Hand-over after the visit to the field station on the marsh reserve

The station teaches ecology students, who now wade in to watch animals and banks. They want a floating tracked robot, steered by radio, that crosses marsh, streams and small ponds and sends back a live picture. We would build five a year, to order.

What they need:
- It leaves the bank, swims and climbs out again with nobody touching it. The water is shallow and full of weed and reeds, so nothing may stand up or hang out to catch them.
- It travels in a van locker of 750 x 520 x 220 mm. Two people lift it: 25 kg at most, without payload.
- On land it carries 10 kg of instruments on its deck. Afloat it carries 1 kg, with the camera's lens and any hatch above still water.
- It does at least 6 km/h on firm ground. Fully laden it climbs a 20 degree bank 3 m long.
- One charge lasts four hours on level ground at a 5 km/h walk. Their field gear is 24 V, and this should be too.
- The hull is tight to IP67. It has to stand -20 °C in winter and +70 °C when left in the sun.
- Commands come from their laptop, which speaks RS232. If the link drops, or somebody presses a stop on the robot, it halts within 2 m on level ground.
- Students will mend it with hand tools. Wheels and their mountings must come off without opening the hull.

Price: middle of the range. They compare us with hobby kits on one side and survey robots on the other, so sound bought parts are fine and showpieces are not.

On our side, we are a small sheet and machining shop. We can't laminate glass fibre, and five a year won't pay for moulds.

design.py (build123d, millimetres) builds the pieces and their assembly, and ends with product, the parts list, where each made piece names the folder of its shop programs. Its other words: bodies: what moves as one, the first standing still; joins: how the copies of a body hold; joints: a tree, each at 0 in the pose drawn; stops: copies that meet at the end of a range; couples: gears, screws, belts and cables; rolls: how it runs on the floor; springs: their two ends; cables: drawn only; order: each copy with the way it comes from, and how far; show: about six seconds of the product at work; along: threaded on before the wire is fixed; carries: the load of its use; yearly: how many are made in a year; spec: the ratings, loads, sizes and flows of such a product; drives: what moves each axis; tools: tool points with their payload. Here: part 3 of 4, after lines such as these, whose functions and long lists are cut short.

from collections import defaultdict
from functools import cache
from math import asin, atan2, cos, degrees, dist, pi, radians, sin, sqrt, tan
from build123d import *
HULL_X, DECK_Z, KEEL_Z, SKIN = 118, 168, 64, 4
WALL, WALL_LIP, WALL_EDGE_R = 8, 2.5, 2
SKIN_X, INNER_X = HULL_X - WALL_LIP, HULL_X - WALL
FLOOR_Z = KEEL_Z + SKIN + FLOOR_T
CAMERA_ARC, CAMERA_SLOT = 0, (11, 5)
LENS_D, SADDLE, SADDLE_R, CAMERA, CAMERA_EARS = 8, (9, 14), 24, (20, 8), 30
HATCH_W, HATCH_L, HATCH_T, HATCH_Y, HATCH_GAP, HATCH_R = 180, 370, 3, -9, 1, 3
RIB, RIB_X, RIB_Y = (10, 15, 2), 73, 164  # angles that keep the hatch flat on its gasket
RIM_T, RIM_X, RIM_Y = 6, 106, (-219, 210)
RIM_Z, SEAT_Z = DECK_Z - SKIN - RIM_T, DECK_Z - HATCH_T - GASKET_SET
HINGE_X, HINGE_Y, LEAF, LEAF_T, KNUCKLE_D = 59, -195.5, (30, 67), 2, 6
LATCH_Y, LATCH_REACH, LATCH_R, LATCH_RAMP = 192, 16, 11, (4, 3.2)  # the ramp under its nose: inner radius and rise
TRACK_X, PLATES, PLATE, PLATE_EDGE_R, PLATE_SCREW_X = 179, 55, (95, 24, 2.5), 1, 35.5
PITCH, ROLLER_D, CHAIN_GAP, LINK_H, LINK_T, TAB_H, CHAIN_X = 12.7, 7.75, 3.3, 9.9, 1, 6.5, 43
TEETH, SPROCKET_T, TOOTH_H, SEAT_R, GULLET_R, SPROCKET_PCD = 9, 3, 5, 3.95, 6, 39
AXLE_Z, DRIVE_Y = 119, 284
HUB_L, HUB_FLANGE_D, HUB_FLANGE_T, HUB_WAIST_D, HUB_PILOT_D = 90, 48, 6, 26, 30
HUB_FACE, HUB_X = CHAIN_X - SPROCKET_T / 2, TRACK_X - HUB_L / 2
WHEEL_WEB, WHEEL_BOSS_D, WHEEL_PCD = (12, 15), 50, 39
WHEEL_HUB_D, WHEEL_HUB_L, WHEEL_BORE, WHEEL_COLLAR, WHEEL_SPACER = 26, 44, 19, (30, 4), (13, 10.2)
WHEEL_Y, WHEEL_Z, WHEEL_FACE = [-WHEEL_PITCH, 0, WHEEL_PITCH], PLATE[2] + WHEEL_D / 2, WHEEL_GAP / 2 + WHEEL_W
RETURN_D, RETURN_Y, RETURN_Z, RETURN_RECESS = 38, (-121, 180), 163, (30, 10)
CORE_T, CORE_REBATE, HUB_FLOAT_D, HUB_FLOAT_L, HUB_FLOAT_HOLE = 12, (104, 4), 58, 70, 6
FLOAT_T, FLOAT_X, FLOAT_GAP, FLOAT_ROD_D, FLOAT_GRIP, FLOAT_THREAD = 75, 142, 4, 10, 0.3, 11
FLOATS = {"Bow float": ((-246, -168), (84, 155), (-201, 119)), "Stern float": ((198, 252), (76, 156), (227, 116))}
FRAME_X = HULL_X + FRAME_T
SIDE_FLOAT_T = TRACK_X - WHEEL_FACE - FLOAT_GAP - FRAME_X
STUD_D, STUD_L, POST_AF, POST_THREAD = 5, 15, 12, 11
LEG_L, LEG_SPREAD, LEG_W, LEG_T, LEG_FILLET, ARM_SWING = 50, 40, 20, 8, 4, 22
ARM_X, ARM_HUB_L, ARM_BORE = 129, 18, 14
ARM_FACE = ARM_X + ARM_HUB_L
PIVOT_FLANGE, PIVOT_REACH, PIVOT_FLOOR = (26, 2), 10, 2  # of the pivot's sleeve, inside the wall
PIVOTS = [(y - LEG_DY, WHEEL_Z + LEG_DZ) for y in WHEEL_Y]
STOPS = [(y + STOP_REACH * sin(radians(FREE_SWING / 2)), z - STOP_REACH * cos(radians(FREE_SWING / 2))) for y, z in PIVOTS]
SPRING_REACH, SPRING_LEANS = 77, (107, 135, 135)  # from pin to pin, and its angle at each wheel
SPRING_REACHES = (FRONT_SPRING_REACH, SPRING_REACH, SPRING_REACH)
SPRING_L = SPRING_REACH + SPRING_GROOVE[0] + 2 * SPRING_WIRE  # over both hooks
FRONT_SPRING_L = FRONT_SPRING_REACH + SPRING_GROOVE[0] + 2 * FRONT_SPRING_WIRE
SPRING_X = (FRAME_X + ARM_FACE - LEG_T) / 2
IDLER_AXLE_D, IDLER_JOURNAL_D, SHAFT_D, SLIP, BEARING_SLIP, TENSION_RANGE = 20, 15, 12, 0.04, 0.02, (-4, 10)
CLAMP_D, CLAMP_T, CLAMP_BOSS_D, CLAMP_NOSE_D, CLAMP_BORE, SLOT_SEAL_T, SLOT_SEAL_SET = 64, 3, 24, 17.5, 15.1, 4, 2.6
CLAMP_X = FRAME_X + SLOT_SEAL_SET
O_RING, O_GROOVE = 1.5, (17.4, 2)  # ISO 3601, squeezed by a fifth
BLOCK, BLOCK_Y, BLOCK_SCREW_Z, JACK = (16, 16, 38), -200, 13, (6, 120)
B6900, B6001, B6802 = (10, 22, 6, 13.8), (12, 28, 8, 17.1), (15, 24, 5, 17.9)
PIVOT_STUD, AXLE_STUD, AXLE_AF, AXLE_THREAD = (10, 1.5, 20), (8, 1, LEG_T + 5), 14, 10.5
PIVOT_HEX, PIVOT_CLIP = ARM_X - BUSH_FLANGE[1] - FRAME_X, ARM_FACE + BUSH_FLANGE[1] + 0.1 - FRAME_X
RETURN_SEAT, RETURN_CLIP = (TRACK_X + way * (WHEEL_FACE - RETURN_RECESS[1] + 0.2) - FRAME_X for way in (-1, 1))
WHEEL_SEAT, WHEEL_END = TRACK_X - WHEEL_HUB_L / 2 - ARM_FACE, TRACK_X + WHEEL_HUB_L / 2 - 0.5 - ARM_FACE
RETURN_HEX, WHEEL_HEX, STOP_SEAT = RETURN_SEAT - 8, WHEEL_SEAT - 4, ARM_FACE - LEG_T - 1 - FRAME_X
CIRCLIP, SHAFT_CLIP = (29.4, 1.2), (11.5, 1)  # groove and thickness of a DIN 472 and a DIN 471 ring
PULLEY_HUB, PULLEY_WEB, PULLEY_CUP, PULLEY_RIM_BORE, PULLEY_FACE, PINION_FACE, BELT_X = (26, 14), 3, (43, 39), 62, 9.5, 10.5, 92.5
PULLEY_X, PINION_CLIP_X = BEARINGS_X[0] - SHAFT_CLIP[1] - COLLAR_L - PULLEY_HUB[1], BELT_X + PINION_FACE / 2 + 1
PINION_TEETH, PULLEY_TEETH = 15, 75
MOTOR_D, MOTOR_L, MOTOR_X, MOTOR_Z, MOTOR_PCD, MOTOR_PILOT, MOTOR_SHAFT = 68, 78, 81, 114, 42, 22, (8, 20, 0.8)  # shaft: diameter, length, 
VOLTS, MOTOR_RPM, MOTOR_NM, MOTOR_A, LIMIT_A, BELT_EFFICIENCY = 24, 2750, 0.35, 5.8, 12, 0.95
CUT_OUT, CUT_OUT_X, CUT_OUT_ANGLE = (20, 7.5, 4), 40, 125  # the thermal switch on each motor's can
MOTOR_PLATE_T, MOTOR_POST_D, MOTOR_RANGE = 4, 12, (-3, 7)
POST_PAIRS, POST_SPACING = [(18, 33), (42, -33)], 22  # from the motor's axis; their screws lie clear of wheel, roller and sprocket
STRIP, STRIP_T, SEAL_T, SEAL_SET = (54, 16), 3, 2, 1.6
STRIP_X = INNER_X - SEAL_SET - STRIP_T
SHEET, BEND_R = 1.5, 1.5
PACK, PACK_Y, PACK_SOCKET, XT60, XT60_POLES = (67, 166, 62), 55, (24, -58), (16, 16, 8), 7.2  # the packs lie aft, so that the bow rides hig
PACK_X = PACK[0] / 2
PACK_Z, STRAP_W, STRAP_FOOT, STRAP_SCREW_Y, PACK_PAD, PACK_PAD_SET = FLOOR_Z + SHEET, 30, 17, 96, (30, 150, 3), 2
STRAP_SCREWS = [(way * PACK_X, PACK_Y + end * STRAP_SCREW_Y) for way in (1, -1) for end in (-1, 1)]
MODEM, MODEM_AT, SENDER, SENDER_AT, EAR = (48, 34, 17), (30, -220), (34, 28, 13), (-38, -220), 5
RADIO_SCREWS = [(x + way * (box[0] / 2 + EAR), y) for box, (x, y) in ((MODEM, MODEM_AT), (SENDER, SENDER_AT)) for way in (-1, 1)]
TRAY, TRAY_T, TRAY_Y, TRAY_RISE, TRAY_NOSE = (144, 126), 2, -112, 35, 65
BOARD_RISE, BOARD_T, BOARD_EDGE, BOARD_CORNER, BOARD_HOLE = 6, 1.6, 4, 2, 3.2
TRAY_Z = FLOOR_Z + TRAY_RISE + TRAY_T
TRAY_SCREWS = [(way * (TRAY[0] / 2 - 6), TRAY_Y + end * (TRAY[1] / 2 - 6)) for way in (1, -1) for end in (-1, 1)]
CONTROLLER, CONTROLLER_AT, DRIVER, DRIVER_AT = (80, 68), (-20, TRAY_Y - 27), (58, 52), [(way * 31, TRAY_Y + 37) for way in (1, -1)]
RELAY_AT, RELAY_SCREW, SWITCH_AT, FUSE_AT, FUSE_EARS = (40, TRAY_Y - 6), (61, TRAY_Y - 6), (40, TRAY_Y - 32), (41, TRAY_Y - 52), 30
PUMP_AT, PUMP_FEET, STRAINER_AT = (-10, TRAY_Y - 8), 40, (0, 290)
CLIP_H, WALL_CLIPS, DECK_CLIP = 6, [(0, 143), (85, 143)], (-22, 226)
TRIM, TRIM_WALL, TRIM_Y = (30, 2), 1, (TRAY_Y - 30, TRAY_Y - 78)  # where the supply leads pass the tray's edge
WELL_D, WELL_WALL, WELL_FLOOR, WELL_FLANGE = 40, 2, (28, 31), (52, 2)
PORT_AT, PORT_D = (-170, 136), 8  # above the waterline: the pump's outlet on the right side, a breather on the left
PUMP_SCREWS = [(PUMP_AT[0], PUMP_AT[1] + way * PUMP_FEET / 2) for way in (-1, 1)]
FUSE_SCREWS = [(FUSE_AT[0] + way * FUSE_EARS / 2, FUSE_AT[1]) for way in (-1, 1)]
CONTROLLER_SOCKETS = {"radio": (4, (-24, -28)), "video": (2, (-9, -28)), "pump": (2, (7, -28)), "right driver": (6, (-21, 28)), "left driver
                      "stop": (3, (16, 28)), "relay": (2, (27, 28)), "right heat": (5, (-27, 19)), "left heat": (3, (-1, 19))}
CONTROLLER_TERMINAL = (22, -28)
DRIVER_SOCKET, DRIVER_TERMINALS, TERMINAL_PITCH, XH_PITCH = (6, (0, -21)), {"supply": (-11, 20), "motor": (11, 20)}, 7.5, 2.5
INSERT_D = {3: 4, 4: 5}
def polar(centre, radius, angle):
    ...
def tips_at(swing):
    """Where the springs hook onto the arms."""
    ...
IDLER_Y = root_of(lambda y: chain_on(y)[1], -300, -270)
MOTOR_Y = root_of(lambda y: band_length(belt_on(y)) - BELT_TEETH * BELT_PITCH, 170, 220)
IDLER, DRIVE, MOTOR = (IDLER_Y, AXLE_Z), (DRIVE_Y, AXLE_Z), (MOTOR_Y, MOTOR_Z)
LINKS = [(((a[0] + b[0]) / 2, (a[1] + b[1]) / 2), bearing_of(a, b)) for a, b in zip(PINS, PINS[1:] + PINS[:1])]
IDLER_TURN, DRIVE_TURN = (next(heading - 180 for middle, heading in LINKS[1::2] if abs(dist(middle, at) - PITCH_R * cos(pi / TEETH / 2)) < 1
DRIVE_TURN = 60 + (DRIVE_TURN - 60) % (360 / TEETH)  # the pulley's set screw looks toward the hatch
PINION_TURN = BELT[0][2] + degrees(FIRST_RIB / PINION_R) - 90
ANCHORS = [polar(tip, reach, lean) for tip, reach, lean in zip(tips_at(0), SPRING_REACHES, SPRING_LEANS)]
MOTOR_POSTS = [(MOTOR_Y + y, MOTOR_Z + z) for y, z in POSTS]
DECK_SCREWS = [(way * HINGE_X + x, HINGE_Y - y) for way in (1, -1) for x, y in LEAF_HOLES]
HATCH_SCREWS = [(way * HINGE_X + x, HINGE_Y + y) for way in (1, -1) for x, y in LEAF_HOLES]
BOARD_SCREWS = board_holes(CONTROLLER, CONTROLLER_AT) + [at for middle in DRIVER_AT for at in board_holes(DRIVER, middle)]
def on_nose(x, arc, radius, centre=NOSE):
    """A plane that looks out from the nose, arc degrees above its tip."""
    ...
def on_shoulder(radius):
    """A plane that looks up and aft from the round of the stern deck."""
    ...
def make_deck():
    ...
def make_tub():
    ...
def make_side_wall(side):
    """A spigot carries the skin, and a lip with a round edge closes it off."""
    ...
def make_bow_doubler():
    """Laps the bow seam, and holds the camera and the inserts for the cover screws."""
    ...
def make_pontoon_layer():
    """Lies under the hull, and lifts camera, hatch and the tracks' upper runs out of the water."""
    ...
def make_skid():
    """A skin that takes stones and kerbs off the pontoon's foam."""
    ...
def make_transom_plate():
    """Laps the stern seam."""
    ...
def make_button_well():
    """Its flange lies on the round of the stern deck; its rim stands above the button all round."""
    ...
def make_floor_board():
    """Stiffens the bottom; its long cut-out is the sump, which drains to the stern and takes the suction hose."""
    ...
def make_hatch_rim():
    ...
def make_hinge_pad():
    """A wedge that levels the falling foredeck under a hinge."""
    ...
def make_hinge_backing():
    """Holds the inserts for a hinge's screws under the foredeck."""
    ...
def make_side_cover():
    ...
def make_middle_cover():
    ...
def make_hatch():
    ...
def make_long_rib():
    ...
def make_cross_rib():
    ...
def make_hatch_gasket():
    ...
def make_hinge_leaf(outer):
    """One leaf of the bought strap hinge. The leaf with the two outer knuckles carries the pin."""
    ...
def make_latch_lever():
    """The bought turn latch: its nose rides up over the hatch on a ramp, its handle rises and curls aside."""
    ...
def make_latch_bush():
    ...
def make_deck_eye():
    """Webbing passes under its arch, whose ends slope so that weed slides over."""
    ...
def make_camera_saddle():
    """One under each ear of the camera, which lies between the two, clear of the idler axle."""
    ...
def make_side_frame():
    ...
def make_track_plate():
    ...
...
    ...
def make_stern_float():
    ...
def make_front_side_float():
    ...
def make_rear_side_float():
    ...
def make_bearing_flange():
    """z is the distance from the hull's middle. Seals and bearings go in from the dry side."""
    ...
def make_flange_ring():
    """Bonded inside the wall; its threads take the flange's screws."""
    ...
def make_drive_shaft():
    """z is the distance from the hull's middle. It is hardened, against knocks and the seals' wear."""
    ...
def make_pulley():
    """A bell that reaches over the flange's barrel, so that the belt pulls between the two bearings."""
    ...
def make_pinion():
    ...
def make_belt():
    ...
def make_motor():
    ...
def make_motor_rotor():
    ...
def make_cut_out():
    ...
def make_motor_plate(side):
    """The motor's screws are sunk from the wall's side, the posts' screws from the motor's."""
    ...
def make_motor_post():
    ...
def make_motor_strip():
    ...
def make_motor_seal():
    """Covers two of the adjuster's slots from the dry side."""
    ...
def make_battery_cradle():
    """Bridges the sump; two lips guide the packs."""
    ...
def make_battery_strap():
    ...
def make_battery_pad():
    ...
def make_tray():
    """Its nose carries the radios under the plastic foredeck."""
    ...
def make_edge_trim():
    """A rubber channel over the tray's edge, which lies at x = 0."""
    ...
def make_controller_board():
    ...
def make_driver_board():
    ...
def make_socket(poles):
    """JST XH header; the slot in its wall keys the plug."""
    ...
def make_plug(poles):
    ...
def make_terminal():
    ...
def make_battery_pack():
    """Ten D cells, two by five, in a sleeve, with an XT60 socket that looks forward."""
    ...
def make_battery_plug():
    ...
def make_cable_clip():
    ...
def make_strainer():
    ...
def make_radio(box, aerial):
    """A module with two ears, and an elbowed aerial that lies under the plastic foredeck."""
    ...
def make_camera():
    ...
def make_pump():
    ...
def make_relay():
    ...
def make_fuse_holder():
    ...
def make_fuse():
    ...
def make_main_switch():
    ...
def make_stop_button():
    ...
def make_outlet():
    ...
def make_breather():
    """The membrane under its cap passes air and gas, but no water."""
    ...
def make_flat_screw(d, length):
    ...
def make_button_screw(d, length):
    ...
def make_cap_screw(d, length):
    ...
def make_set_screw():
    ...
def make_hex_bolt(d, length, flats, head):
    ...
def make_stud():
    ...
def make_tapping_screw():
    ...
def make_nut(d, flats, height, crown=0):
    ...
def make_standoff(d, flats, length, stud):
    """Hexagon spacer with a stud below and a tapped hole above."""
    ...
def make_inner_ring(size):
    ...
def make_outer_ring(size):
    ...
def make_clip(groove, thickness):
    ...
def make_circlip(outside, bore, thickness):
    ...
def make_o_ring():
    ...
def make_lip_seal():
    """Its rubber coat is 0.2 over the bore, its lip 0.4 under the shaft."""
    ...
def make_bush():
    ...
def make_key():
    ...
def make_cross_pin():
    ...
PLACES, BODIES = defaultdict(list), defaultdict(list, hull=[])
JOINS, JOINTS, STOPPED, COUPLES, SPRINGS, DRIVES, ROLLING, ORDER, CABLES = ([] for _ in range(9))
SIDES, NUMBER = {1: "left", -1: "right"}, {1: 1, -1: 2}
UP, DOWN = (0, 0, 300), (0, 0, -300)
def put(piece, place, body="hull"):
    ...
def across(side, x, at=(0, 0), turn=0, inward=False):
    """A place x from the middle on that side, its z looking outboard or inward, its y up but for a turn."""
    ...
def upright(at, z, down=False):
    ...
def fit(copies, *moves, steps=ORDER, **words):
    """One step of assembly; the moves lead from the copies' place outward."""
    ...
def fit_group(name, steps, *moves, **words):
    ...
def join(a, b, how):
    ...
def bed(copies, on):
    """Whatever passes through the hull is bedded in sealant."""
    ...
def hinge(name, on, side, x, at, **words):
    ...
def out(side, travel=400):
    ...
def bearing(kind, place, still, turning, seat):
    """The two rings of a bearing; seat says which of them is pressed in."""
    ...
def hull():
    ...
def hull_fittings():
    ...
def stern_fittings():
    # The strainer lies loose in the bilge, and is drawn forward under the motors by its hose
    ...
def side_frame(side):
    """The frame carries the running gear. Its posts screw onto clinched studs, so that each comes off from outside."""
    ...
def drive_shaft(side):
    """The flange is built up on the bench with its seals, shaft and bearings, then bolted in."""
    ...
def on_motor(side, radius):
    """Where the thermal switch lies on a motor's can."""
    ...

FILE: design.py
def motor(side):
    """Motor, plate, posts and sealing strips slide as one; four screws clamp them from outside."""
    hand, steps = SIDES[side], []
    track, slide, rotor = f"{hand} track", f"{hand} motor adjuster", f"{hand} rotor"
    face = across(side, MOTOR_X + MOTOR_PLATE_T, MOTOR)
    plate = fit(put(f"Motor plate {hand}", face, slide), steps=steps)
    posts = fit([put("Motor post", across(side, MOTOR_X + MOTOR_PLATE_T, at), slide) for at in MOTOR_POSTS], out(side, 60), steps=steps)
    bed(fit([put("Flat screw M5x12", across(side, MOTOR_X, at, inward=True), slide) for at in MOTOR_POSTS], out(-side, 60), steps=steps), plate)
    case, armature = fit([put("Motor", across(side, MOTOR_X, MOTOR, 240), slide), put("Motor rotor", across(side, MOTOR_X, MOTOR, PINION_TURN), rotor)], out(-side, 60), steps=steps)
    join(fit(put("Thermal switch", on_motor(side, 0).location, slide), tuple(on_motor(side, 0).z_dir * 60), steps=steps), case, "glue")
    fit([put("Flat screw M4x10", face * Pos(*polar((0, 0), MOTOR_PCD / 2, 90 + 120 * n)), slide) for n in range(3)], out(side, 60), steps=steps)
    pinion = fit(put("Pinion", across(side, BELT_X, MOTOR, PINION_TURN), rotor), out(side, 60), steps=steps)
    fit(put("Clip 6", across(side, PINION_CLIP_X, MOTOR), rotor), (0, -side * 60, 0), steps=steps)
    for (y, z), pair in zip(POST_PAIRS, (posts[:2], posts[2:])):
        at = (MOTOR_Y + y, MOTOR_Z + z)
        strip = fit(put("Motor strip", across(side, STRIP_X, at), slide), out(side, 60), steps=steps)
        bed(pair, strip)
        join(fit(put("Motor seal", across(side, INNER_X - SEAL_T, at), slide), out(side, 60), steps=steps), strip, "glue")
    fit_group(f"{hand} motor", steps, (-side * 5.5, 0, 2), (0, -90, 0), out(-side, 50), (0, -30, 0), UP)
    washers = fit([put("Washer M5", across(side, FRAME_X, at), slide) for at in MOTOR_POSTS], out(side))
    screws = fit([put("Button screw M5x30", across(side, FRAME_X + 1, at), slide) for at in MOTOR_POSTS], out(side))
    belt, frame = fit(put("Belt", across(1, side * BELT_X)), in_place="wound"), f"Side frame-{NUMBER[side]}"
    JOINTS.append({"name": slide, "type": "slide", "on": "hull", "moves": slide, "at": [side * HULL_X, *MOTOR], "axis": [0, 1, 0],
                   "range": list(MOTOR_RANGE), "holds_by": [washers[0], frame]})
    STOPPED.extend({"joint": slide, "at": end, "between": [screws[0], frame]} for end in MOTOR_RANGE)
    hinge(rotor, slide, side, MOTOR_X, MOTOR)
    COUPLES.append({"follows": rotor, "drive": track, "between": [pinion, f"Pulley-{NUMBER[side]}"], "belt": belt})
    ratio = PULLEY_TEETH / PINION_TEETH
    rated = MOTOR_NM * ratio * BELT_EFFICIENCY
    DRIVES.append({"joint": track, "by": [case, armature], "rated": round(rated, 2), "peak": round(rated * LIMIT_A / MOTOR_A, 1), "speed": MOTOR_RPM * 6 / ratio})


def tensioner(axle):
    """A screw inside each wall pushes the idler axle forward in its slots; the axle's end screws then clamp it to both frames."""
    backed_off = {}
    for side, hand in SIDES.items():
        steps = []
        plate = fit(put("Clamp plate", across(side, 0, IDLER), "tensioner"), steps=steps)
        join(fit(put("Slot seal", across(side, CLAMP_X - SLOT_SEAL_T, IDLER), "tensioner"), out(-side, 60), steps=steps), plate, "glue")
        fit(put("O-ring", across(side, CLAMP_X + O_GROOVE[1] / 2, IDLER), "tensioner"), in_place="opened", steps=steps)
        fit_group(f"{hand} clamp", steps, out(side))
        name, at = f"{hand} tension screw", (side * (INNER_X - BLOCK[1] / 2), IDLER_Y + IDLER_AXLE_D / 2 + JACK[1], AXLE_Z)
        engaged = BLOCK_Y + BLOCK[0] / 2 - (at[1] - JACK[1])
        screw = fit(put("Hex bolt M6x120", Location(at, (-90, 0, 0)), name), (0, engaged + 30, 0), out(-side, 60), UP)
        backed_off[name] = 360 * TENSION_RANGE[1]
        JOINTS.append({"name": name, "type": "screw", "on": "hull", "moves": name, "at": at, "axis": [0, 1, 0], "pitch": 1, "range": [0, 360 * round(engaged + 2)], "comes_out": True})
        STOPPED.append({"joint": name, "at": 0, "between": [screw, axle]})
    JOINTS.append({"name": "tensioner", "type": "slide", "on": "hull", "moves": "tensioner", "at": [0, *IDLER], "axis": [0, 1, 0],
                   "range": list(TENSION_RANGE), "after": backed_off, "holds_by": [plate, "Side frame-2"]})  # the travel forward is for a worn chain
    STOPPED.extend({"joint": "tensioner", "at": end, "between": [axle, "Side frame-2"]} for end in TENSION_RANGE)


def side_floats(side):
    for piece in ("Front side float", "Rear side float"):
        block = fit(put(piece, across(1, side * (FRAME_X + SIDE_FLOAT_T / 2) - SIDE_FLOAT_T / 2)), out(side))
        join(block, f"Side frame-{NUMBER[side]}", "glue")  # elastic marine polyurethane


def wheel_station(side, n):
    arm, wheel, steps = f"{SIDES[side]} arm {n + 1}", f"{SIDES[side]} wheel {n + 1}", []
    pivot, hub, tip = PIVOTS[n], (WHEEL_Y[n], WHEEL_Z), tips_at(0)[n]
    arm_piece, spring_piece, spring_l = ("V-arm", "Spring", SPRING_L) if n else ("Front V-arm", "Front spring", FRONT_SPRING_L)
    post = fit(put("Stop post", across(side, FRAME_X, STOPS[n])), out(side))
    rubber = fit(put("Stop rubber", across(side, FRAME_X + STOP_SEAT, STOPS[n])), out(side))
    join(rubber, post, "glue")
    pull, loop = SPRING_LEANS[n], (spring_l - SPRING_REACHES[n]) / 2
    hook, anchor = polar(tip, -loop, pull), polar(ANCHORS[n], loop, pull)
    fit(put("Spring pin", across(side, FRAME_X, ANCHORS[n], pull + 90)), out(side))
    spring = fit(put(spring_piece, Plane((side * SPRING_X, *hook), (1, 0, 0), (0, *polar((0, 0), 1, pull))).location), out(side))

    lever = fit(put(f"{arm_piece} {SIDES[side]}", across(side, ARM_X, pivot), arm), steps=steps)
    join(fit(put("Stud", across(side, ARM_FACE, tip, inward=True), arm), out(side, 60), steps=steps), lever, "press")
    for x, inward in ((ARM_X, True), (ARM_FACE, False)):
        join(fit(put("Arm bush", across(side, x, pivot, inward=inward), arm), out(-side if inward else side, 60), steps=steps), lever, "press")
    fit(put("Spring pin", across(side, ARM_FACE - LEG_T, tip, pull + 90, inward=True), arm), out(-side, 60), steps=steps)
    fit(put("Wheel axle", across(side, ARM_FACE, hub), arm), out(side, 100), steps=steps)
    fit(put("Nut M8x1", across(side, ARM_FACE - LEG_T, hub, inward=True), arm), out(-side, 60), steps=steps)
    fit_group(arm, steps, out(side))
    fit(put("Clip 9", across(side, FRAME_X + PIVOT_CLIP, pivot, 90 * side + 180)), UP)
    SPRINGS.append({"copy": spring, "from": [arm, [side * SPRING_X, *hook]], "to": ["hull", [side * SPRING_X, *anchor]]})
    JOINTS.append({"name": arm, "type": "hinge", "on": "hull", "moves": arm, "at": [side * (ARM_X + ARM_HUB_L / 2), *pivot], "axis": [1, 0, 0], "range": [0, ARM_SWING], "holds_by": "load"})
    STOPPED.extend({"joint": arm, "at": end, "between": [lever, rubber]} for end in (0, ARM_SWING))

    steps = []
    sleeve = fit(put("Wheel hub", across(side, TRACK_X, hub), wheel), steps=steps)
    for way in (-1, 1):
        rings = fit(bearing("Wheel", across(side, TRACK_X + way * (WHEEL_HUB_L / 2 - B6900[2]), hub, inward=way < 0), arm, wheel, 1), out(side * way, 60), steps=steps)
        join(rings[1], sleeve, "press")
        if way < 0:
            fit(put("Wheel spacer", across(side, TRACK_X - WHEEL_HUB_L / 2 + B6900[2], hub), arm), out(side, 100), steps=steps)
    halves = [fit(put("Road wheel", across(side, TRACK_X, hub, inward=True), wheel), out(-side, 60), steps=steps)]
    cores = [fit(put("Foam core", across(side, TRACK_X + way * CORE_T, hub, inward=way > 0), wheel), out(side, 60), steps=steps) for way in (-1, 1)]
    halves.append(fit(put("Road wheel", across(side, TRACK_X, hub), wheel), out(side, 60), steps=steps))
    for half, core in zip(halves, cores):
        join(half, sleeve, "press")
        join(core, half, "press")
    bolts = [polar(hub, WHEEL_PCD / 2, 90 + 120 * k) for k in range(3)]
    fit([put("Cap screw M4x40", across(side, TRACK_X + WHEEL_WEB[1], at), wheel) for at in bolts], out(side, 100), steps=steps)
    fit([put("Locknut M4", across(side, TRACK_X - WHEEL_WEB[1], at, 90 + 120 * k + 90, inward=True), wheel) for k, at in enumerate(bolts)], out(-side, 60), steps=steps)
    join(fit(put("Foam core", across(side, TRACK_X - WHEEL_WEB[1], hub, inward=True), wheel), out(-side, 60), steps=steps), halves[0], "press")
    fit_group(wheel, steps, out(side))
    fit(put("Washer M6", across(side, TRACK_X + WHEEL_HUB_L / 2, hub), arm), out(side))
    fit(put("Locknut M6", across(side, TRACK_X + WHEEL_HUB_L / 2 + 1.6, hub), arm), out(side))
    hinge(wheel, arm, side, TRACK_X, hub)
    ROLLING.append([wheel, halves[1]])


def rollers_and_floats(side):
    for n, y in enumerate(RETURN_Y):
        name, at = f"{SIDES[side]} roller {n + 1}", (y, RETURN_Z)
        fit(put("Roller axle", across(side, FRAME_X, at)), out(side))
        fit(put("Return roller", across(side, TRACK_X, at), name), out(side))
        fit(put("Clip 6", across(side, FRAME_X + RETURN_CLIP, at)), (0, -side * 8.5, 0), out(side))
        hinge(name, "hull", side, TRACK_X, at)
    for piece, (_, _, at) in FLOATS.items():
        rod = fit(put("Float rod", across(side, FRAME_X, at)), out(side))
        join(fit(put(piece, across(1, side * (FLOAT_X + FLOAT_T / 2) - FLOAT_T / 2)), out(side)), rod, "press")
        fit(put("End washer M4", across(side, FLOAT_X + FLOAT_T, at)), out(side))
        fit(put("Button screw M4x10", across(side, FLOAT_X + FLOAT_T + 1, at)), out(side))


def sprocket_wheel(side, kind, at, turn, body, steps):
    """A hub with a sprocket on each end."""
    hub, sprockets = fit(put(f"{kind} hub", across(side, TRACK_X, at, turn), body), steps=steps), []
    for way in (-1, 1):
        face = across(side, TRACK_X + way * (HUB_FACE + SPROCKET_T), at, turn, inward=way < 0)
        sprockets.append(fit(put("Sprocket", face, body), out(side * way, 60), steps=steps))
        fit([put("Flat screw M3x8", face * Pos(*polar((0, 0), SPROCKET_PCD / 2, 90 + 120 * k)), body) for k in range(3)], out(side * way, 60), steps=steps)
    return hub, sprockets


def track(side):
    hand, steps = SIDES[side], []
    drive, idler = f"{hand} track", f"{hand} idler"
    hub, idlers = sprocket_wheel(side, "Idler", IDLER, IDLER_TURN, idler, steps)
    for way in (-1, 1):
        rings = fit(bearing("Idler", across(side, TRACK_X + way * (HUB_L / 2 - B6802[2]), IDLER, inward=way < 0), "tensioner", idler, 1), out(side * way, 60), steps=steps)
        join(rings[1], hub, "press")
        if way < 0:
            fit(put("Idler spacer", across(side, HUB_X + B6802[2], IDLER), "tensioner"), out(side, 120), steps=steps)
    fit_group(idler, steps, out(side))
    fit(put("End washer M6", across(side, HUB_X + HUB_L, IDLER), "tensioner"), out(side))
    fit(put("Button screw M6x16", across(side, HUB_X + HUB_L + 1.6, IDLER), "tensioner"), out(side))
    hinge(idler, "tensioner", side, TRACK_X, IDLER)

    steps = []
    hub, drivers = sprocket_wheel(side, "Drive", DRIVE, DRIVE_TURN, drive, steps)
    fit_group(f"{hand} drive hub", steps, out(side))
    pin = fit(put("Cross pin", across(side, TRACK_X, DRIVE, DRIVE_TURN) * Location((0, -12, 0), (-90, 0, 0)), drive), (0, *polar((0, 0), 80, DRIVE_TURN - 90)))
    join(pin, hub, "press")
    for turn in (DRIVE_TURN, DRIVE_TURN + 180):
        shell = put("Hub float", across(side, TRACK_X - HUB_FLOAT_L / 2, DRIVE, turn), drive)
        join(fit(shell, (0, *polar((0, 0), 32, turn + 90)), (0, 150, 0)), hub, "glue")

    chains = [fit(put(f"Chain {SIDES[side * way]}-hand", across(1, side * (TRACK_X + way * CHAIN_X))), in_place="wound") for way in (-1, 1)]
    for n, (middle, heading) in enumerate(LINKS[::2], 1):
        under = Plane((side * TRACK_X, *polar(middle, TAB_H, heading - 90)), (1, 0, 0), (0, *polar((0, 0), 1, heading - 90)))
        away, along = tuple(under.z_dir * 120), (0, *polar((0, 0), 8, heading))
        fit([put("Locknut M3", under.location * Location((way * PLATE_SCREW_X, 0, -LINK_T), (180, 0, 90))) for way in (-1, 1)], along, away)
        steps = []
        plate = fit(put("Track plate", under.location * Pos(0, 0, PLATE[2] / 2)), steps=steps)
        join(fit(put("Guide pin", under.location * Pos(0, 0, PLATE[2])), away, steps=steps), plate, "press")
        fit_group(f"{hand} plate {n}", steps, away)
        fit([put("Track screw", under.location * Pos(way * PLATE_SCREW_X, 0, PLATE[2])) for way in (-1, 1)], away)
    COUPLES.extend({"follows": idler, "drive": drive, "between": [a, b], "belt": chain} for a, b, chain in zip(idlers, drivers, chains))


def electrics():
    fit(put("Pump", upright(PUMP_AT, FLOOR_Z)), UP)
    fit([put("Cap screw M4x8", upright(at, FLOOR_Z + 3)) for at in PUMP_SCREWS], UP)
    fit([put("Tray standoff", upright(at, FLOOR_Z)) for at in TRAY_SCREWS], UP)

    steps, under, top = [], TRAY_Z - TRAY_T, TRAY_Z + BOARD_RISE + BOARD_T
    fit(put("Tray", (0, 0, under)), steps=steps)
    fit([put("Radio modem", upright(MODEM_AT, TRAY_Z)), put("Video sender", upright(SENDER_AT, TRAY_Z))], UP, steps=steps)
    fit([put("Board standoff", upright(at, TRAY_Z)) for at in BOARD_SCREWS], UP, steps=steps)
    fit([put("Nut M3", upright(at, under, down=True)) for at in BOARD_SCREWS], DOWN, steps=steps)
    for trim in fit([put("Edge trim", (TRAY[0] / 2, y, TRAY_Z - TRAY_T / 2)) for y in TRIM_Y], out(1, 60), steps=steps):
        join(trim, "Tray-1", "glue")
    boards = [("Controller board", CONTROLLER_AT, CONTROLLER_SOCKETS.values(), [CONTROLLER_TERMINAL])]
    for piece, middle, sockets, blocks in boards + [("Driver board", at, [DRIVER_SOCKET], DRIVER_TERMINALS.values()) for at in DRIVER_AT]:
        board, place = fit(put(piece, upright(middle, top - BOARD_T)), UP, steps=steps), upright(middle, top)
        parts = [put(f"Socket XH{poles}", place * Pos(*at)) for poles, at in sockets]
        terminals = [put("Terminal block", place * Pos(*at)) for at in blocks]
        for part in fit(parts + terminals, UP, steps=steps):
            join(part, board, "solder")
        plugs = [put(f"Plug XH{poles}", place * Pos(*at)) for poles, at in sockets]
        fit(plugs, UP, steps=steps)
        for plug, socket in zip(plugs, parts):
            join(plug, socket, "press")
    fit([put("Button screw M3x6", upright(at, top)) for at in BOARD_SCREWS], UP, steps=steps)
    fit([put("Relay", upright(RELAY_AT, TRAY_Z)), put("Fuse holder", upright(FUSE_AT, TRAY_Z))], UP, steps=steps)
    fit([put("Button screw M4x10", upright(RELAY_SCREW, TRAY_Z + 2))] + [put("Button screw M3x10", upright(at, TRAY_Z + 2)) for at in FUSE_SCREWS + RADIO_SCREWS], UP, steps=steps)
    fit([put("Locknut M4", upright(RELAY_SCREW, under, down=True))] + [put("Locknut M3", upright(at, under, down=True)) for at in FUSE_SCREWS + RADIO_SCREWS], DOWN, steps=steps)
    join(fit(put("Fuse", upright(FUSE_AT, TRAY_Z + 10)), UP, steps=steps), "Fuse holder-1", "press")
    fit(put("Main switch", upright(SWITCH_AT, under)), DOWN, steps=steps)
    fit(put("Nut M12", upright(SWITCH_AT, TRAY_Z)), UP, steps=steps)
    fit_group("tray", steps, (0, 0, 8), (0, 90, 0), (0, 0, 25), (0, 30, 0), UP)
    fit([put("Cap screw M4x8", upright(at, TRAY_Z)) for at in TRAY_SCREWS], UP)


def batteries():
    fit(put("Battery cradle", (0, PACK_Y, FLOOR_Z)), UP)
    packs = [fit(put("Battery pack", (side * PACK_X, PACK_Y, PACK_Z)), UP) for side in SIDES]
    pads = fit([put("Battery pad", (side * PACK_X, PACK_Y, PACK_Z + PACK[2] + PACK_PAD_SET - PACK_PAD[2])) for side in SIDES], UP)
    for pad, strap in zip(pads, fit([put("Battery strap", (side * PACK_X, PACK_Y, PACK_Z)) for side in SIDES], UP)):
        join(pad, strap, "glue")
    fit([put("Cap screw M4x8", upright(at, PACK_Z + SHEET)) for at in STRAP_SCREWS], UP)
    for side, pack in zip(SIDES, packs):
        plug = fit(put("Battery plug", (side * PACK_X + PACK_SOCKET[0], PACK_Y + PACK_SOCKET[1], PACK_Z + PACK[2])), (0, -10, 0), UP)
        join(plug, pack, "press")  # plugs and the fuse sit by their sprung contacts and pull out by hand


def hatch():
    join(fit(put("Hatch gasket", (0, HATCH_Y, SEAT_Z)), UP), "Hatch rim-1", "glue")
    steps, under, pin_z = [], DECK_Z - HATCH_T, DECK_Z + KNUCKLE_D / 2
    lid = fit(put("Hatch", (0, HATCH_Y, under), "hatch"), steps=steps)
    for piece, at, turn in (("Long rib", (-RIB_X, HATCH_Y), 0), ("Long rib", (RIB_X, HATCH_Y), 180), ("Cross rib", (0, HATCH_Y + RIB_Y), 90)):
        join(fit(put(piece, upright(at, under, down=True) * Rot(0, 0, turn), "hatch"), DOWN, steps=steps), lid, "glue")
    fit_group("hatch", steps, UP)
    for side in SIDES:
        leaves = fit([put("Hinge deck leaf", Location((side * HINGE_X, HINGE_Y, pin_z), (0, 0, 180))), put("Hinge hatch leaf", (side * HINGE_X, HINGE_Y, pin_z), "hatch")], UP)
        bed(leaves[0], "Deck-1")
        bed(leaves[1], lid)
        bed(fit([put(f"Flat screw M3x{12 if at[1] > RIM_Y[0] else 16}", upright(at, DECK_Z + LEAF_T)) for at in DECK_SCREWS if at[0] * side > 0], UP), leaves[0])
        bed(fit([put("Flat screw M3x5", upright(at, DECK_Z + LEAF_T), "hatch") for at in HATCH_SCREWS if at[0] * side > 0], UP), leaves[1])
    lever = fit(put("Latch lever", (0, LATCH_Y, DECK_Z), "latch"), UP)
    JOINTS.append({"name": "latch", "type": "hinge", "on": "hull", "moves": "latch", "at": [0, LATCH_Y, DECK_Z], "axis": [0, 0, -1], "holds_by": [lever, lid]})
    JOINTS.append({"name": "hatch", "type": "hinge", "on": "hull", "moves": "hatch", "at": [0, HINGE_Y, pin_z], "axis": [1, 0, 0],
                   "range": [0, 181], "after": {"latch": 90}, "holds_by": "hand"})
    STOPPED.append({"joint": "hatch", "at": 181, "between": leaves})


def cable(d, finish, start, leaves, *points, enters, end_on="hull"):
    """A cable or hose from start through points; leaves and enters are its directions at the two ends."""
    way = [start, *points]
    turns = [list((Vector(b) - Vector(a)).normalized() + (Vector(c) - Vector(b)).normalized()) for a, b, c in zip(way, way[1:], way[2:])]
    bodies = ["hull"] * (len(way) - 1) + [end_on]
    CABLES.append({"d": d, "finish": finish, "through": [[body, list(at), list(Vector(d).normalized())] for body, at, d in zip(bodies, way, [leaves, *turns, enters])]})

def harness():
    red, black, grey, hose = "red plastic", "black plastic", "grey plastic", "clear"
    up, down, fore, aft, to_left = (0, 0, 1), (0, 0, -1), (0, -1, 0), (0, 1, 0), (1, 0, 0)
    top = TRAY_Z + BOARD_RISE + BOARD_T
    plug = {name: (CONTROLLER_AT[0] + x, CONTROLLER_AT[1] + y, top + 9.8) for name, (_, (x, y)) in CONTROLLER_SOCKETS.items()}
    cell = {(side, pole): (side * PACK_X + PACK_SOCKET[0] + pole * XT60_POLES / 2, PACK_Y + PACK_SOCKET[1] - XT60[1], PACK_Z + PACK[2] + XT60[2] / 2)
            for side in SIDES for pole in (1, -1)}
    screw = {(side, name, pole): (x + at[0] - pole * TERMINAL_PITCH / 2, y + at[1], top + 12)
             for side, (x, y) in zip(SIDES, DRIVER_AT) for name, at in DRIVER_TERMINALS.items() for pole in (1, -1)}
    feed = {pole: (CONTROLLER_AT[0] + CONTROLLER_TERMINAL[0] - pole * TERMINAL_PITCH / 2, CONTROLLER_AT[1] + CONTROLLER_TERMINAL[1], top + 12) for pole in (1, -1)}
    tab = {(i, j): (RELAY_AT[0] + 8 * i, RELAY_AT[1] + 8.4 * j, TRAY_Z + 30) for i in (1, -1) for j in (1, -1)}
    fuse_in, fuse_out = ((FUSE_AT[0] + x, FUSE_AT[1] - 7, TRAY_Z + 9) for x in (-6, 6))
    switch_in, switch_out = ((SWITCH_AT[0] + way * 9, SWITCH_AT[1] + way * 3.15, TRAY_Z - TRAY_T - 22) for way in (-1, 1))

    def clipped(side, dx, dz):
        """The way through a wall's two clips."""
        (first, z), (last, _) = WALL_CLIPS
        return [(side * (INNER_X - CLIP_H + dx), y, z + dz) for y in (first - 10, first + 8, last - 8, last + 10)]

    cable(3, red, cell[1, -1], fore, (42, -32, 142), (6, -32, 142), cell[-1, 1], enters=aft)
    cable(3, red, cell[1, 1], fore, (62, -70, 148), (58, -120, 154), (58, -172, 146), (42, -188, 130), fuse_in, enters=aft)
    cable(3, red, fuse_out, fore, (62, -187, 119), (82, -189, 108), (66, -186, 90), (37, -170, 87), switch_in, enters=aft)
    cable(3, red, switch_out, aft, (68, -125, 92), (84, -135, 118), (66, -143, 144), tab[1, -1], enters=aft)
    cable(3, red, switch_out, aft, (62, -122, 88), (84, -128, 96), (82, -148, 120), (52, -161, 149), (14, -167, 153), feed[1], enters=down)
    cable(3, black, cell[-1, -1], fore, (-10, -60, 150), (4, -148, 146), feed[-1], enters=down)
    cable(3, red, tab[1, 1], aft, (36, -83, 150), (20, -64, 149), screw[1, "supply", 1], enters=down)
    cable(3, red, tab[1, 1], aft, (20, -86, 155), (-36, -67, 152), screw[-1, "supply", 1], enters=down)
    cable(3, black, cell[-1, -1], fore, (-2, -38, 149), (18, -50, 147), screw[1, "supply", -1], enters=down)
    cable(3, black, cell[-1, -1], fore, (-22, -36, 147), (-35, -50, 144), screw[-1, "supply", -1], enters=down)
    cable(2.5, grey, plug["relay"], up, (14, -101, 145), (26, -97, 142), tab[-1, 1], enters=fore)
    cable(2.5, grey, plug["stop"], up, (-14, -106, 146), (-60, -80, 145), (-94, -42, 145), *clipped(-1, -1.4, 1.4), (-88, 126, 147), (-54, 143, 145), (-28, 158, 145), (-22, 178, 150), (-22, 198, 153),
          (*DECK_CLIP, DECK_Z - SKIN - CLIP_H), (-24, 246, 146), (-26, 250, 120), (-14, 256, 104), tuple(on_shoulder(WELL_FLOOR[1] - 32).origin), enters=tuple(on_shoulder(0).z_dir))
    for side, (x, y) in zip(SIDES, DRIVER_AT):
        start, end = plug[f"{SIDES[side]} driver"], (x + DRIVER_SOCKET[1][0], y + DRIVER_SOCKET[1][1], top + 9.8)
        cable(2.5, grey, start, up, ((start[0] + end[0]) / 2, (start[1] + end[1]) / 2 + 4 * (side > 0), 140 + 9 * (side > 0)), end, enters=down)
        for pole, colour in ((1, red), (-1, black)):
            lug = screw[side, "motor", pole]
            grommet = (side * (MOTOR_X - MOTOR_L + 7), *polar(polar(MOTOR, MOTOR_D / 2 + 3, 150), 3 * pole, 60))
            cable(2.5, colour, lug, up, (lug[0] + side * 14, lug[1] + 2 * pole, 145), (side * (92 + pole), -40 + pole, 142), *clipped(side, 1.4 * pole, -1.4),
                  (side * (92 + pole), 130 + pole, 140), (side * 58, 146 + 1.5 * pole, 138), (side * 22, 146 + 1.5 * pole, 139 + 2 * pole), grommet,
                  enters=(0, *polar((0, 0), 1, -30)), end_on=f"{SIDES[side]} motor adjuster")
        start, (x, y, z) = plug[f"{SIDES[side]} heat"], on_motor(side, (MOTOR_D - 1 + CUT_OUT[2]) / 2).origin
        over_boards = [(-8, -117, 158), (40, -104, 158), (66, -92, 145)] if side > 0 else [(-58, -114, 143)]
        cable(2.5, grey, start, up, *over_boards, (side * 98, -52, 146), *clipped(side, 1.4, 1.4), (side * 98, 130, 146), (side * 76, 156, 145), (x + side * CUT_OUT[0] / 2, y, z),
              enters=(-side, 0, 0), end_on=f"{SIDES[side]} motor adjuster")
    cable(3, grey, plug["radio"], up, (-32, -171, 149), (0, -176, 144), (16, -186, 124), (MODEM_AT[0] - 12, MODEM_AT[1] + MODEM[1] / 2, TRAY_Z + 8), enters=fore)
    cable(2.5, grey, plug["video"], up, (-30, -177, 141), (-30, -191, 125), (SENDER_AT[0] + 8, SENDER_AT[1] + SENDER[1] / 2, TRAY_Z + 7), enters=fore)
    lens = on_nose(0, CAMERA_ARC, SADDLE_R - 2)
    cable(2.5, black, (SENDER_AT[0], SENDER_AT[1] - SENDER[1] / 2, TRAY_Z + 7), fore, (-28, -254, 134), (-6, -284, 144), tuple(lens.from_local_coords((0, CAMERA[0] / 2, 0))), enters=tuple(-lens.y_dir))
    for pole, colour in ((1, red), (-1, black)):
        way = [plug["pump"], (-18, -174, 138), (-60, -182, 128), (-80, -182, 112), (-62, -178, 94), (-52, -140, 89)]
        start, *points = [(x + pole * XH_PITCH / 2, y + pole * (k > 0), z) for k, (x, y, z) in enumerate(way)]
        cable(1.4, colour, start, up, *points, (PUMP_AT[0] - 25, PUMP_AT[1] - 3 * pole, FLOOR_Z + 14.5), enters=to_left)
    ports, bilge = [(PUMP_AT[0] + x, PUMP_AT[1] + 21, FLOOR_Z + 14.5) for x in (14, 25)], KEEL_Z + SKIN + 3
    cable(6, hose, ports[1], aft, *[(x, y, bilge) for x, y in ((8, -54), (4, -30), (0, 140), (0, 220))], (STRAINER_AT[0], STRAINER_AT[1] - 18, KEEL_Z + SKIN + 3.5), enters=aft)
    cable(6, hose, ports[0], aft, (-14, -76, 89), (-56, -76, 90), (-86, -100, 106), (-80, -134, 130), (-78, -156, 135), (26 - FRAME_X, *PORT_AT), enters=(-1, 0, 0))


hull()
hull_fittings()
side_frame(1)
idler_axle = fit(put("Idler axle", across(1, 0, IDLER), "tensioner"), out(-1, 600))
side_frame(-1)
for hand_side in SIDES:
    drive_shaft(hand_side)
stern_fittings()
for hand_side in SIDES:
    motor(hand_side)
tensioner(idler_axle)
for hand_side in SIDES:
    side_floats(hand_side)
    for station in reversed(range(len(WHEEL_Y))):
        wheel_station(hand_side, station)
    rollers_and_floats(hand_side)
    track(hand_side)
electrics()
batteries()
harness()
hatch()


def copies(piece, shape):
    return [place * shape for place in PLACES[piece]]


if __name__ == "__main__":
    assembly = Compound(children=[
        *copies("Tub", make_tub()),  # Tub
        *copies("Floor board", make_floor_board()),  # Floor board
        *copies("Deck", make_deck()),  # Deck
        *copies("Hatch rim", make_hatch_rim()),  # Hatch rim
        *copies("Bow doubler", make_bow_doubler()),  # Bow doubler
        *copies("Transom plate", make_transom_plate()),  # Transom plate
        *copies("Hinge pad", make_hinge_pad()),  # Hinge pad
        *copies("Hinge backing", make_hinge_backing()),  # Hinge backing
        *copies("Side wall left", make_side_wall(1)),  # Side wall left
        *copies("Side wall right", make_side_wall(-1)),  # Side wall right
        *copies("Pontoon layer", make_pontoon_layer()),  # Pontoon layer
        *copies("Skid", make_skid()),  # Skid
        *copies("Side cover", make_side_cover()),  # Side cover
        *copies("Middle cover", make_middle_cover()),  # Middle cover
        *copies("Camera saddle", make_camera_saddle()),  # Camera saddle
        *copies("Camera", make_camera()),  # Camera
        *copies("Latch bush", make_latch_bush()),  # Latch bush
        *copies("Deck eye", make_deck_eye()),  # Deck eye
        *copies("Wall seal", make_wall_seal()),  # Wall seal
        *copies("Side frame", make_side_frame()),  # Side frame
        *copies("Pivot pin", make_pivot_pin()),  # Pivot pin
        *copies("Pivot sleeve", make_pivot_sleeve()),  # Pivot sleeve
        *copies("Tension block", make_tension_block()),  # Tension block
        *copies("Bearing flange", make_bearing_flange()),  # Bearing flange
        *copies("Flange ring", make_flange_ring()),  # Flange ring
        *copies("Shaft seal", make_lip_seal()),  # Shaft seal
        *copies("Drive shaft", make_drive_shaft()),  # Drive shaft
        *copies("Drive bearing inner ring", make_inner_ring(B6001)),  # Drive bearing inner ring
        *copies("Drive bearing outer ring", make_outer_ring(B6001)),  # Drive bearing outer ring
        *copies("Drive spacer", make_drive_spacer()),  # Drive spacer
        *copies("Circlip", make_circlip(CIRCLIP[0], CIRCLIP[0] - 5.8, CIRCLIP[1])),  # Circlip
        *copies("Shaft clip", make_circlip(SHAFT_CLIP[0] + 4.2, *SHAFT_CLIP)),  # Shaft clip
        *copies("Collar", make_collar()),  # Collar
        *copies("Key", make_key()),  # Key
        *copies("Pulley", make_pulley()),  # Pulley
        *copies("Strainer", make_strainer()),  # Strainer
        *copies("Cable clip", make_cable_clip()),  # Cable clip
        *copies("Stop button", make_stop_button()),  # Stop button
        *copies("Button well", make_button_well()),  # Button well
        *copies("Pump outlet", make_outlet()),  # Pump outlet
        *copies("Breather", make_breather()),  # Breather
        *copies("Motor plate left", make_motor_plate(1)),  # Motor plate left
        *copies("Motor post", make_motor_post()),  # Motor post
        *copies("Motor", make_motor()),  # Motor
        *copies("Motor rotor", make_motor_rotor()),  # Motor rotor
        *copies("Thermal switch", make_cut_out()),  # Thermal switch
        *copies("Pinion", make_pinion()),  # Pinion
        *copies("Motor strip", make_motor_strip()),  # Motor strip
        *copies("Motor seal", make_motor_seal()),  # Motor seal
        *copies("Belt", make_belt()),  # Belt
        *copies("Motor plate right", make_motor_plate(-1)),  # Motor plate right
        *copies("Idler axle", make_idler_axle()),  # Idler axle
        *copies("Slot seal", make_slot_seal()),  # Slot seal
        *copies("Clamp plate", make_clamp_plate()),  # Clamp plate
        *copies("O-ring", make_o_ring()),  # O-ring
        *copies("Front side float", make_front_side_float()),  # Front side float
        *copies("Rear side float", make_rear_side_float()),  # Rear side float
        *copies("Stop post", make_stop_post()),  # Stop post
        *copies("Stop rubber", make_stop_rubber()),  # Stop rubber
        *copies("Spring pin", make_spring_pin()),  # Spring pin
        *copies("Spring", make_spring()),  # Spring
        *copies("Front spring", make_front_spring()),  # Front spring
        *copies("V-arm left", make_v_arm(1)),  # V-arm left
        *copies("Front V-arm left", make_v_arm(1, front=True)),  # Front V-arm left
        *copies("Arm bush", make_bush()),  # Arm bush
        *copies("Wheel axle", make_wheel_axle()),  # Wheel axle
        *copies("Road wheel", make_road_wheel()),  # Road wheel
        *copies("Wheel hub", make_wheel_hub()),  # Wheel hub
        *copies("Foam core", make_foam_core()),  # Foam core
        *copies("Wheel bearing inner ring", make_inner_ring(B6900)),  # Wheel bearing inner ring
        *copies("Wheel bearing outer ring", make_outer_ring(B6900)),  # Wheel bearing outer ring
        *copies("Wheel spacer", make_wheel_spacer()),  # Wheel spacer
        *copies("Roller axle", make_roller_axle()),  # Roller axle
        *copies("Return roller", make_return_roller()),  # Return roller
        *copies("Float rod", make_float_rod()),  # Float rod
        *copies("Bow float", make_bow_float()),  # Bow float
        *copies("Stern float", make_stern_float()),  # Stern float
        *copies("Idler hub", make_idler_hub()),  # Idler hub
        *copies("Sprocket", make_sprocket()),  # Sprocket
        *copies("Idler bearing inner ring", make_inner_ring(B6802)),  # Idler bearing inner ring
        *copies("Idler bearing outer ring", make_outer_ring(B6802)),  # Idler bearing outer ring
        *copies("Idler spacer", make_idler_spacer()),  # Idler spacer
        *copies("Drive hub", make_drive_hub()),  # Drive hub
        *copies("Hub float", make_hub_float()),  # Hub float
        *copies("Cross pin", make_cross_pin()),  # Cross pin
        *copies("Chain right-hand", make_chain(-1)),  # Chain right-hand
        *copies("Chain left-hand", make_chain(1)),  # Chain left-hand
        *copies("Track plate", make_track_plate()),  # Track plate
        *copies("Guide pin", make_guide_pin()),  # Guide pin
        *copies("V-arm right", make_v_arm(-1)),  # V-arm right
        *copies("Front V-arm right", make_v_arm(-1, front=True)),  # Front V-arm right
        *copies("Pump", make_pump()),  # Pump
        *copies("Tray", make_tray()),  # Tray
        *copies("Edge trim", make_edge_trim()),  # Edge trim
        *copies("Radio modem", make_radio(MODEM, -60)),  # Radio modem
        *copies("Video sender", make_radio(SENDER, 45)),  # Video sender
        *copies("Controller board", make_controller_board()),  # Controller board
        *copies("Socket XH2", make_socket(2)),  # Socket XH2
        *copies("Socket XH3", make_socket(3)),  # Socket XH3
        *copies("Socket XH4", make_socket(4)),  # Socket XH4
        *copies("Socket XH5", make_socket(5)),  # Socket XH5
        *copies("Socket XH6", make_socket(6)),  # Socket XH6
        *copies("Plug XH2", make_plug(2)),  # Plug XH2
        *copies("Plug XH3", make_plug(3)),  # Plug XH3
        *copies("Plug XH4", make_plug(4)),  # Plug XH4
        *copies("Plug XH5", make_plug(5)),  # Plug XH5
        *copies("Plug XH6", make_plug(6)),  # Plug XH6
        *copies("Driver board", make_driver_board()),  # Driver board
        *copies("Terminal block", make_terminal()),  # Terminal block
        *copies("Relay", make_relay()),  # Relay
        *copies("Fuse holder", make_fuse_holder()),  # Fuse holder
        *copies("Fuse", make_fuse()),  # Fuse
        *copies("Main switch", make_main_switch()),  # Main switch
        *copies("Battery cradle", make_battery_cradle()),  # Battery cradle
        *copies("Battery pack", make_battery_pack()),  # Battery pack
        *copies("Battery pad", make_battery_pad()),  # Battery pad
        *copies("Battery strap", make_battery_strap()),  # Battery strap
        *copies("Battery plug", make_battery_plug()),  # Battery plug
        *copies("Hatch gasket", make_hatch_gasket()),  # Hatch gasket
        *copies("Hatch", make_hatch()),  # Hatch
        *copies("Long rib", make_long_rib()),  # Long rib
        *copies("Cross rib", make_cross_rib()),  # Cross rib
        *copies("Hinge deck leaf", make_hinge_leaf(outer=True)),  # Hinge deck leaf
        *copies("Hinge hatch leaf", make_hinge_leaf(outer=False)),  # Hinge hatch leaf
        *copies("Latch lever", make_latch_lever()),  # Latch lever
        *copies("Insert M4", make_sleeve(INSERT_D[4], 4, -6)),  # Insert M4
        *copies("Insert M3", make_sleeve(INSERT_D[3], 3, -4)),  # Insert M3
        *copies("Button screw M4x12", make_button_screw(4, 12)),  # Button screw M4x12
        *copies("Locknut M4", make_nut(4, 7, 3.2, 5)),  # Locknut M4
        *copies("Tapping screw", make_tapping_screw()),  # Tapping screw
        *copies("Latch washer", make_sleeve(18, 10, 1.5)),  # Latch washer
        *copies("Latch nut", make_nut(10, 16, 5)),  # Latch nut
        *copies("Stud", make_stud()),  # Stud
        *copies("Button screw M4x25", make_button_screw(4, 25)),  # Button screw M4x25
        *copies("Flat screw M5x30", make_flat_screw(5, 30)),  # Flat screw M5x30
        *copies("Washer M5", make_sleeve(10, 5.3, 1)),  # Washer M5
        *copies("End washer M4", make_sleeve(16, 4.3, 1)),  # End washer M4
        *copies("Set screw", make_set_screw()),  # Set screw
        *copies("Nut M16", make_nut(16, 19, 3)),  # Nut M16
        *copies("Flat screw M5x12", make_flat_screw(5, 12)),  # Flat screw M5x12
        *copies("Flat screw M4x10", make_flat_screw(4, 10)),  # Flat screw M4x10
        *copies("Clip 6", make_clip(6, 0.7)),  # Clip 6
        *copies("Button screw M5x30", make_button_screw(5, 30)),  # Button screw M5x30
        *copies("Hex bolt M6x120", make_hex_bolt(*JACK, 10, 4)),  # Hex bolt M6x120
        *copies("Nut M8x1", make_nut(8, 13, 4)),  # Nut M8x1
        *copies("Clip 9", make_clip(9, 1.1)),  # Clip 9
        *copies("Cap screw M4x40", make_cap_screw(4, 40)),  # Cap screw M4x40
        *copies("Washer M6", make_sleeve(12, 6.4, 1.6)),  # Washer M6
        *copies("Locknut M6", make_nut(6, 10, 5.2, 7)),  # Locknut M6
        *copies("Flat screw M3x8", make_flat_screw(3, 8)),  # Flat screw M3x8
        *copies("End washer M6", make_sleeve(18, 6.4, 1.6)),  # End washer M6
        *copies("Button screw M6x16", make_button_screw(6, 16)),  # Button screw M6x16
        *copies("Locknut M3", make_nut(3, 5.5, 2.4, 4)),  # Locknut M3
        *copies("Track screw", make_flat_screw(3, 8)),  # Track screw
        *copies("Cap screw M4x8", make_cap_screw(4, 8)),  # Cap screw M4x8
        *copies("Tray standoff", make_standoff(4, 7, TRAY_RISE, 5)),  # Tray standoff
        *copies("Board standoff", make_standoff(3, 5.5, BOARD_RISE, 6)),  # Board standoff
        *copies("Nut M3", make_nut(3, 5.5, 2.4)),  # Nut M3
        *copies("Button screw M3x6", make_button_screw(3, 6)),  # Button screw M3x6
        *copies("Button screw M4x10", make_button_screw(4, 10)),  # Button screw M4x10
        *copies("Button screw M3x10", make_button_screw(3, 10)),  # Button screw M3x10
        *copies("Nut M12", make_nut(12, 14, 3)),  # Nut M12
        *copies("Flat screw M3x12", make_flat_screw(3, 12)),  # Flat screw M3x12
        *copies("Flat screw M3x16", make_flat_screw(3, 16)),  # Flat screw M3x16
        *copies("Flat screw M3x5", make_flat_screw(3, 5)),  # Flat screw M3x5
    ])


def made(name, material, finish, **words):
    return {name: {"folder": name.lower().replace(" ", "_").replace("-", "_"), "material": material, "finish": finish, **words}}


def bought(name, what, finish="stainless steel", **words):
    return {name: {"bought": what, "finish": finish, **({"material": STAINLESS} if finish == "stainless steel" else {}), **words}}


def thread(male, d, pitch, start, end, at=(0, 0)):
    return {"male": male, "d": d, "pitch": pitch, "from": [*at, start], "to": [*at, end]}


def driven(left, right):
    run = {"left": left * TEETH * 2 * PITCH, "right": right * TEETH * 2 * PITCH}
    rollers = {f"{hand} roller {n + 1}": round(degrees(2 * run[hand] / RETURN_D)) for hand in run for n in range(len(RETURN_Y))}
    return {"left track": 360 * left, "right track": 360 * right, "roll": round(sum(run.values()) / 2), **rollers}


ARMS = [joint["name"] for joint in JOINTS if " arm " in joint["name"]]
ALU, HARD_ALU, SHEET_ALU = "aluminium 6061-T6", "aluminium 7075-T6", "aluminium 5052-H32"
STAINLESS, TURNING_STAINLESS, HARD_STAINLESS, SPRING_STAINLESS = "stainless steel 304", "stainless steel 303", "stainless steel 420", "stainless spring steel 301"
EPDM = "rubber EPDM"
YELLOW, BLACK, BRIGHT, FOAM, HARD_COAT = "#f0cc12 paint", "#24262b paint", "stainless steel", "#1c1d20 foam", "dark grey anodised aluminium"
POST_TAPPED, PORT_THREAD = [thread(False, STUD_D, 0.8, 0, POST_THREAD)], [thread(True, PORT_D, 1.25, 0, -8)]
MOTOR_NAME = "brushed DC scooter motor MY6812 24 V 100 W, 2750 rpm"
CHAIN_NAME = f"stainless roller chain ISO 606 081, {2 * PLATES} links with a tab on every outer link"

product = {
    "name": "Amphibious tracked robot",
    "yearly": 5,
    "pieces": {
        **made("Tub", "ABS", YELLOW), **made("Deck", "ABS", YELLOW), **made("Side wall left", "ABS", YELLOW), **made("Side wall right", "ABS", YELLOW),
        **made("Floor board", "ABS", "light grey plastic"), **made("Hatch rim", "ABS", YELLOW), **made("Bow doubler", "ABS", "light grey plastic"),
        **made("Transom plate", "ABS", "light grey plastic"), **made("Hinge pad", "ABS", YELLOW), **made("Hinge backing", "PA12", "light grey plastic"),
        **made("Camera saddle", "PA12", "black plastic"), **made("Side cover", "ASA", "#35312f plastic"), **made("Middle cover", "ASA", "#35312f plastic"),
        **made("Deck eye", STAINLESS, BRIGHT),
        **made("Hatch", SHEET_ALU, "#b9bec8 paint"), **made("Long rib", ALU, "aluminium"), **made("Cross rib", ALU, "aluminium"),
        **made("Hatch gasket", "foam", "black foam"), **made("Slot seal", "foam", "black foam"), **made("Wall seal", "foam", "black foam"),  # closed-cell EPDM sponge rubber
        **made("Pontoon layer", "foam", "#14466e foam"), **made("Skid", "ABS", "#14466e plastic"), **made("Button well", "PA12", YELLOW),
        **made("Side frame", ALU, BLACK), **made("Track plate", ALU, BLACK), **made("Sprocket", HARD_ALU, HARD_COAT),
        **made("Idler hub", ALU, "aluminium"), **made("Drive hub", ALU, "aluminium"), **made("Idler axle", HARD_ALU, "aluminium"),
        **made("Idler spacer", ALU, "aluminium"), **made("Drive spacer", ALU, "aluminium"), **made("Wheel spacer", ALU, "aluminium"), **made("Collar", TURNING_STAINLESS, BRIGHT),
        **made("Clamp plate", ALU, "aluminium"), **made("Tension block", ALU, "aluminium"), **made("V-arm left", ALU, BLACK), **made("V-arm right", ALU, BLACK),
        **made("Pivot pin", HARD_ALU, HARD_COAT, threads=[thread(True, *PIVOT_STUD[:2], -1.5 * PIVOT_STUD[1], -PIVOT_STUD[2])]),
        **made("Pivot sleeve", ALU, "aluminium", threads=[thread(False, *PIVOT_STUD[:2], WALL, PIVOT_FLOOR - PIVOT_REACH)]), **made("Wheel hub", ALU, "black anodised aluminium"),
        **made("Wheel axle", HARD_ALU, "aluminium", threads=[thread(True, *AXLE_STUD[:2], -1.5, -AXLE_STUD[2]), thread(True, 6, 1, WHEEL_END + 1.5, WHEEL_END + AXLE_THREAD)]),
        **made("Roller axle", HARD_ALU, HARD_COAT, threads=POST_TAPPED), **made("Stop post", ALU, "aluminium", threads=POST_TAPPED),
        **made("Float rod", ALU, "aluminium", threads=POST_TAPPED), **made("Spring pin", TURNING_STAINLESS, BRIGHT, threads=POST_TAPPED),
        **made("Stop rubber", EPDM, "black rubber"), **made("Spring", SPRING_STAINLESS, BRIGHT),
        **made("Front V-arm left", ALU, BLACK), **made("Front V-arm right", ALU, BLACK), **made("Front spring", SPRING_STAINLESS, BRIGHT),
        **made("Road wheel", "HDPE", "#26282a plastic"), **made("Return roller", "acetal (POM)", "#26282a plastic"),
        **made("Foam core", "foam", FOAM), **made("Bow float", "foam", FOAM), **made("Stern float", "foam", FOAM), **made("Hub float", "foam", FOAM),
        **made("Front side float", "foam", FOAM), **made("Rear side float", "foam", FOAM),
        **made("Bearing flange", ALU, "aluminium"), **made("Flange ring", ALU, "aluminium"), **made("Drive shaft", HARD_STAINLESS, BRIGHT), **made("Pulley", ALU, "aluminium"),
        **made("Motor plate left", ALU, "aluminium"), **made("Motor plate right", ALU, "aluminium"), **made("Motor post", ALU, "aluminium"),
        **made("Motor strip", SHEET_ALU, "aluminium"), **made("Motor seal", EPDM, "black rubber"),
        **made("Battery cradle", SHEET_ALU, "aluminium"), **made("Battery strap", SHEET_ALU, "aluminium"), **made("Battery pad", "foam", "black foam"),
        **made("Tray", SHEET_ALU, "aluminium"), **made("Controller board", "FR4", "green plastic"), **made("Driver board", "FR4", "green plastic"),

        **bought("Chain left-hand", CHAIN_NAME, "#4a4a4c paint", material=STAINLESS, grams=440), **bought("Chain right-hand", CHAIN_NAME, "#4a4a4c paint", material=STAINLESS, grams=440),
        **bought("Motor", MOTOR_NAME, "black paint", material="mild steel S235", grams=640,
                 threads=[thread(False, 4, 0.7, 0, -8, polar((0, 0), MOTOR_PCD / 2, 90 + 120 * k)) for k in range(3)]),
        **bought("Motor rotor", MOTOR_NAME, "steel", material="mild steel S235", grams=310),
        **bought("Pinion", "toothed pulley 3 mm GT, 15 teeth, flanged, 8 mm D bore", "aluminium", material=ALU, grams=4),
        **bought("Belt", "toothed belt 330-3MGT-9", "black rubber", material="rubber CR", grams=8),
        **bought("Thermal switch", "thermal switch, opens at 90 C, 24 V 5 A", "white plastic", material="PBT-GF30", grams=3),
        **bought("Shaft seal", "radial shaft seal DIN 3760 12x22x7, NBR with stainless spring", "black rubber", material="rubber NBR", grams=3),
        **bought("Circlip", "retaining clip for bores DIN 472 28x1.2", material=SPRING_STAINLESS, flexible=True), **bought("Key", "parallel key DIN 6885 A 4x4x10"), **bought("Cross pin", "spring pin ISO 8752 4x24"),
        **bought("Shaft clip", "retaining clip for shafts DIN 471 12x1", material=SPRING_STAINLESS, flexible=True), **bought("Set screw", "ISO4026 M4x6"),
        **bought("O-ring", "ORING 15x1.5", "black rubber", material="rubber NBR"), **bought("Edge trim", "rubber edge trim for 2 mm sheet", "black rubber", material=EPDM),
        **bought("Guide pin", "flush-head self-clinching pin 5x12, knurled, aluminium, black", BLACK, material=HARD_ALU),
        **bought("Arm bush", "flanged plastic plain bearing 12x14x7", "dark grey plastic", material="acetal (POM)", grams=0.7),
        **{f"{kind} bearing {ring} ring": {"bought": f"BEARING {size}", "finish": BRIGHT, "material": HARD_STAINLESS}
           for kind, size in (("Wheel", 6900), ("Drive", 6001), ("Idler", 6802)) for ring in ("inner", "outer")},
        **bought("Hinge deck leaf", "stainless strap hinge 134 x 30"), **bought("Hinge hatch leaf", "stainless strap hinge 134 x 30"),
        **bought("Latch lever", "turn latch with sealed friction bush", "chrome", material="zinc", grams=70),
        **bought("Latch bush", "turn latch with sealed friction bush", "chrome", material="zinc", grams=8, threads=[thread(True, 10, 1, 0, -17.5)]),
        **bought("Latch washer", "rubber sealing washer 10x18x1.5", "black rubber", material=EPDM), **bought("Latch nut", "ISO4035 M10x1"),
        **bought("Battery pack", "NiMH battery pack 12 V 9 Ah, ten D cells, with thermal fuse and XT60 socket", "#2d6a3a plastic", material="PVC", grams=1600),
        **bought("Battery plug", "XT60 plug, 2 poles, 30 A", "#d9a521 plastic", material="PA6", grams=4),
        **bought("Cable clip", "self-adhesive cable clip 18 x 18", "white plastic", material="PA6"), **bought("Strainer", "suction strainer for 4 mm hose", "black plastic", material="ABS"),
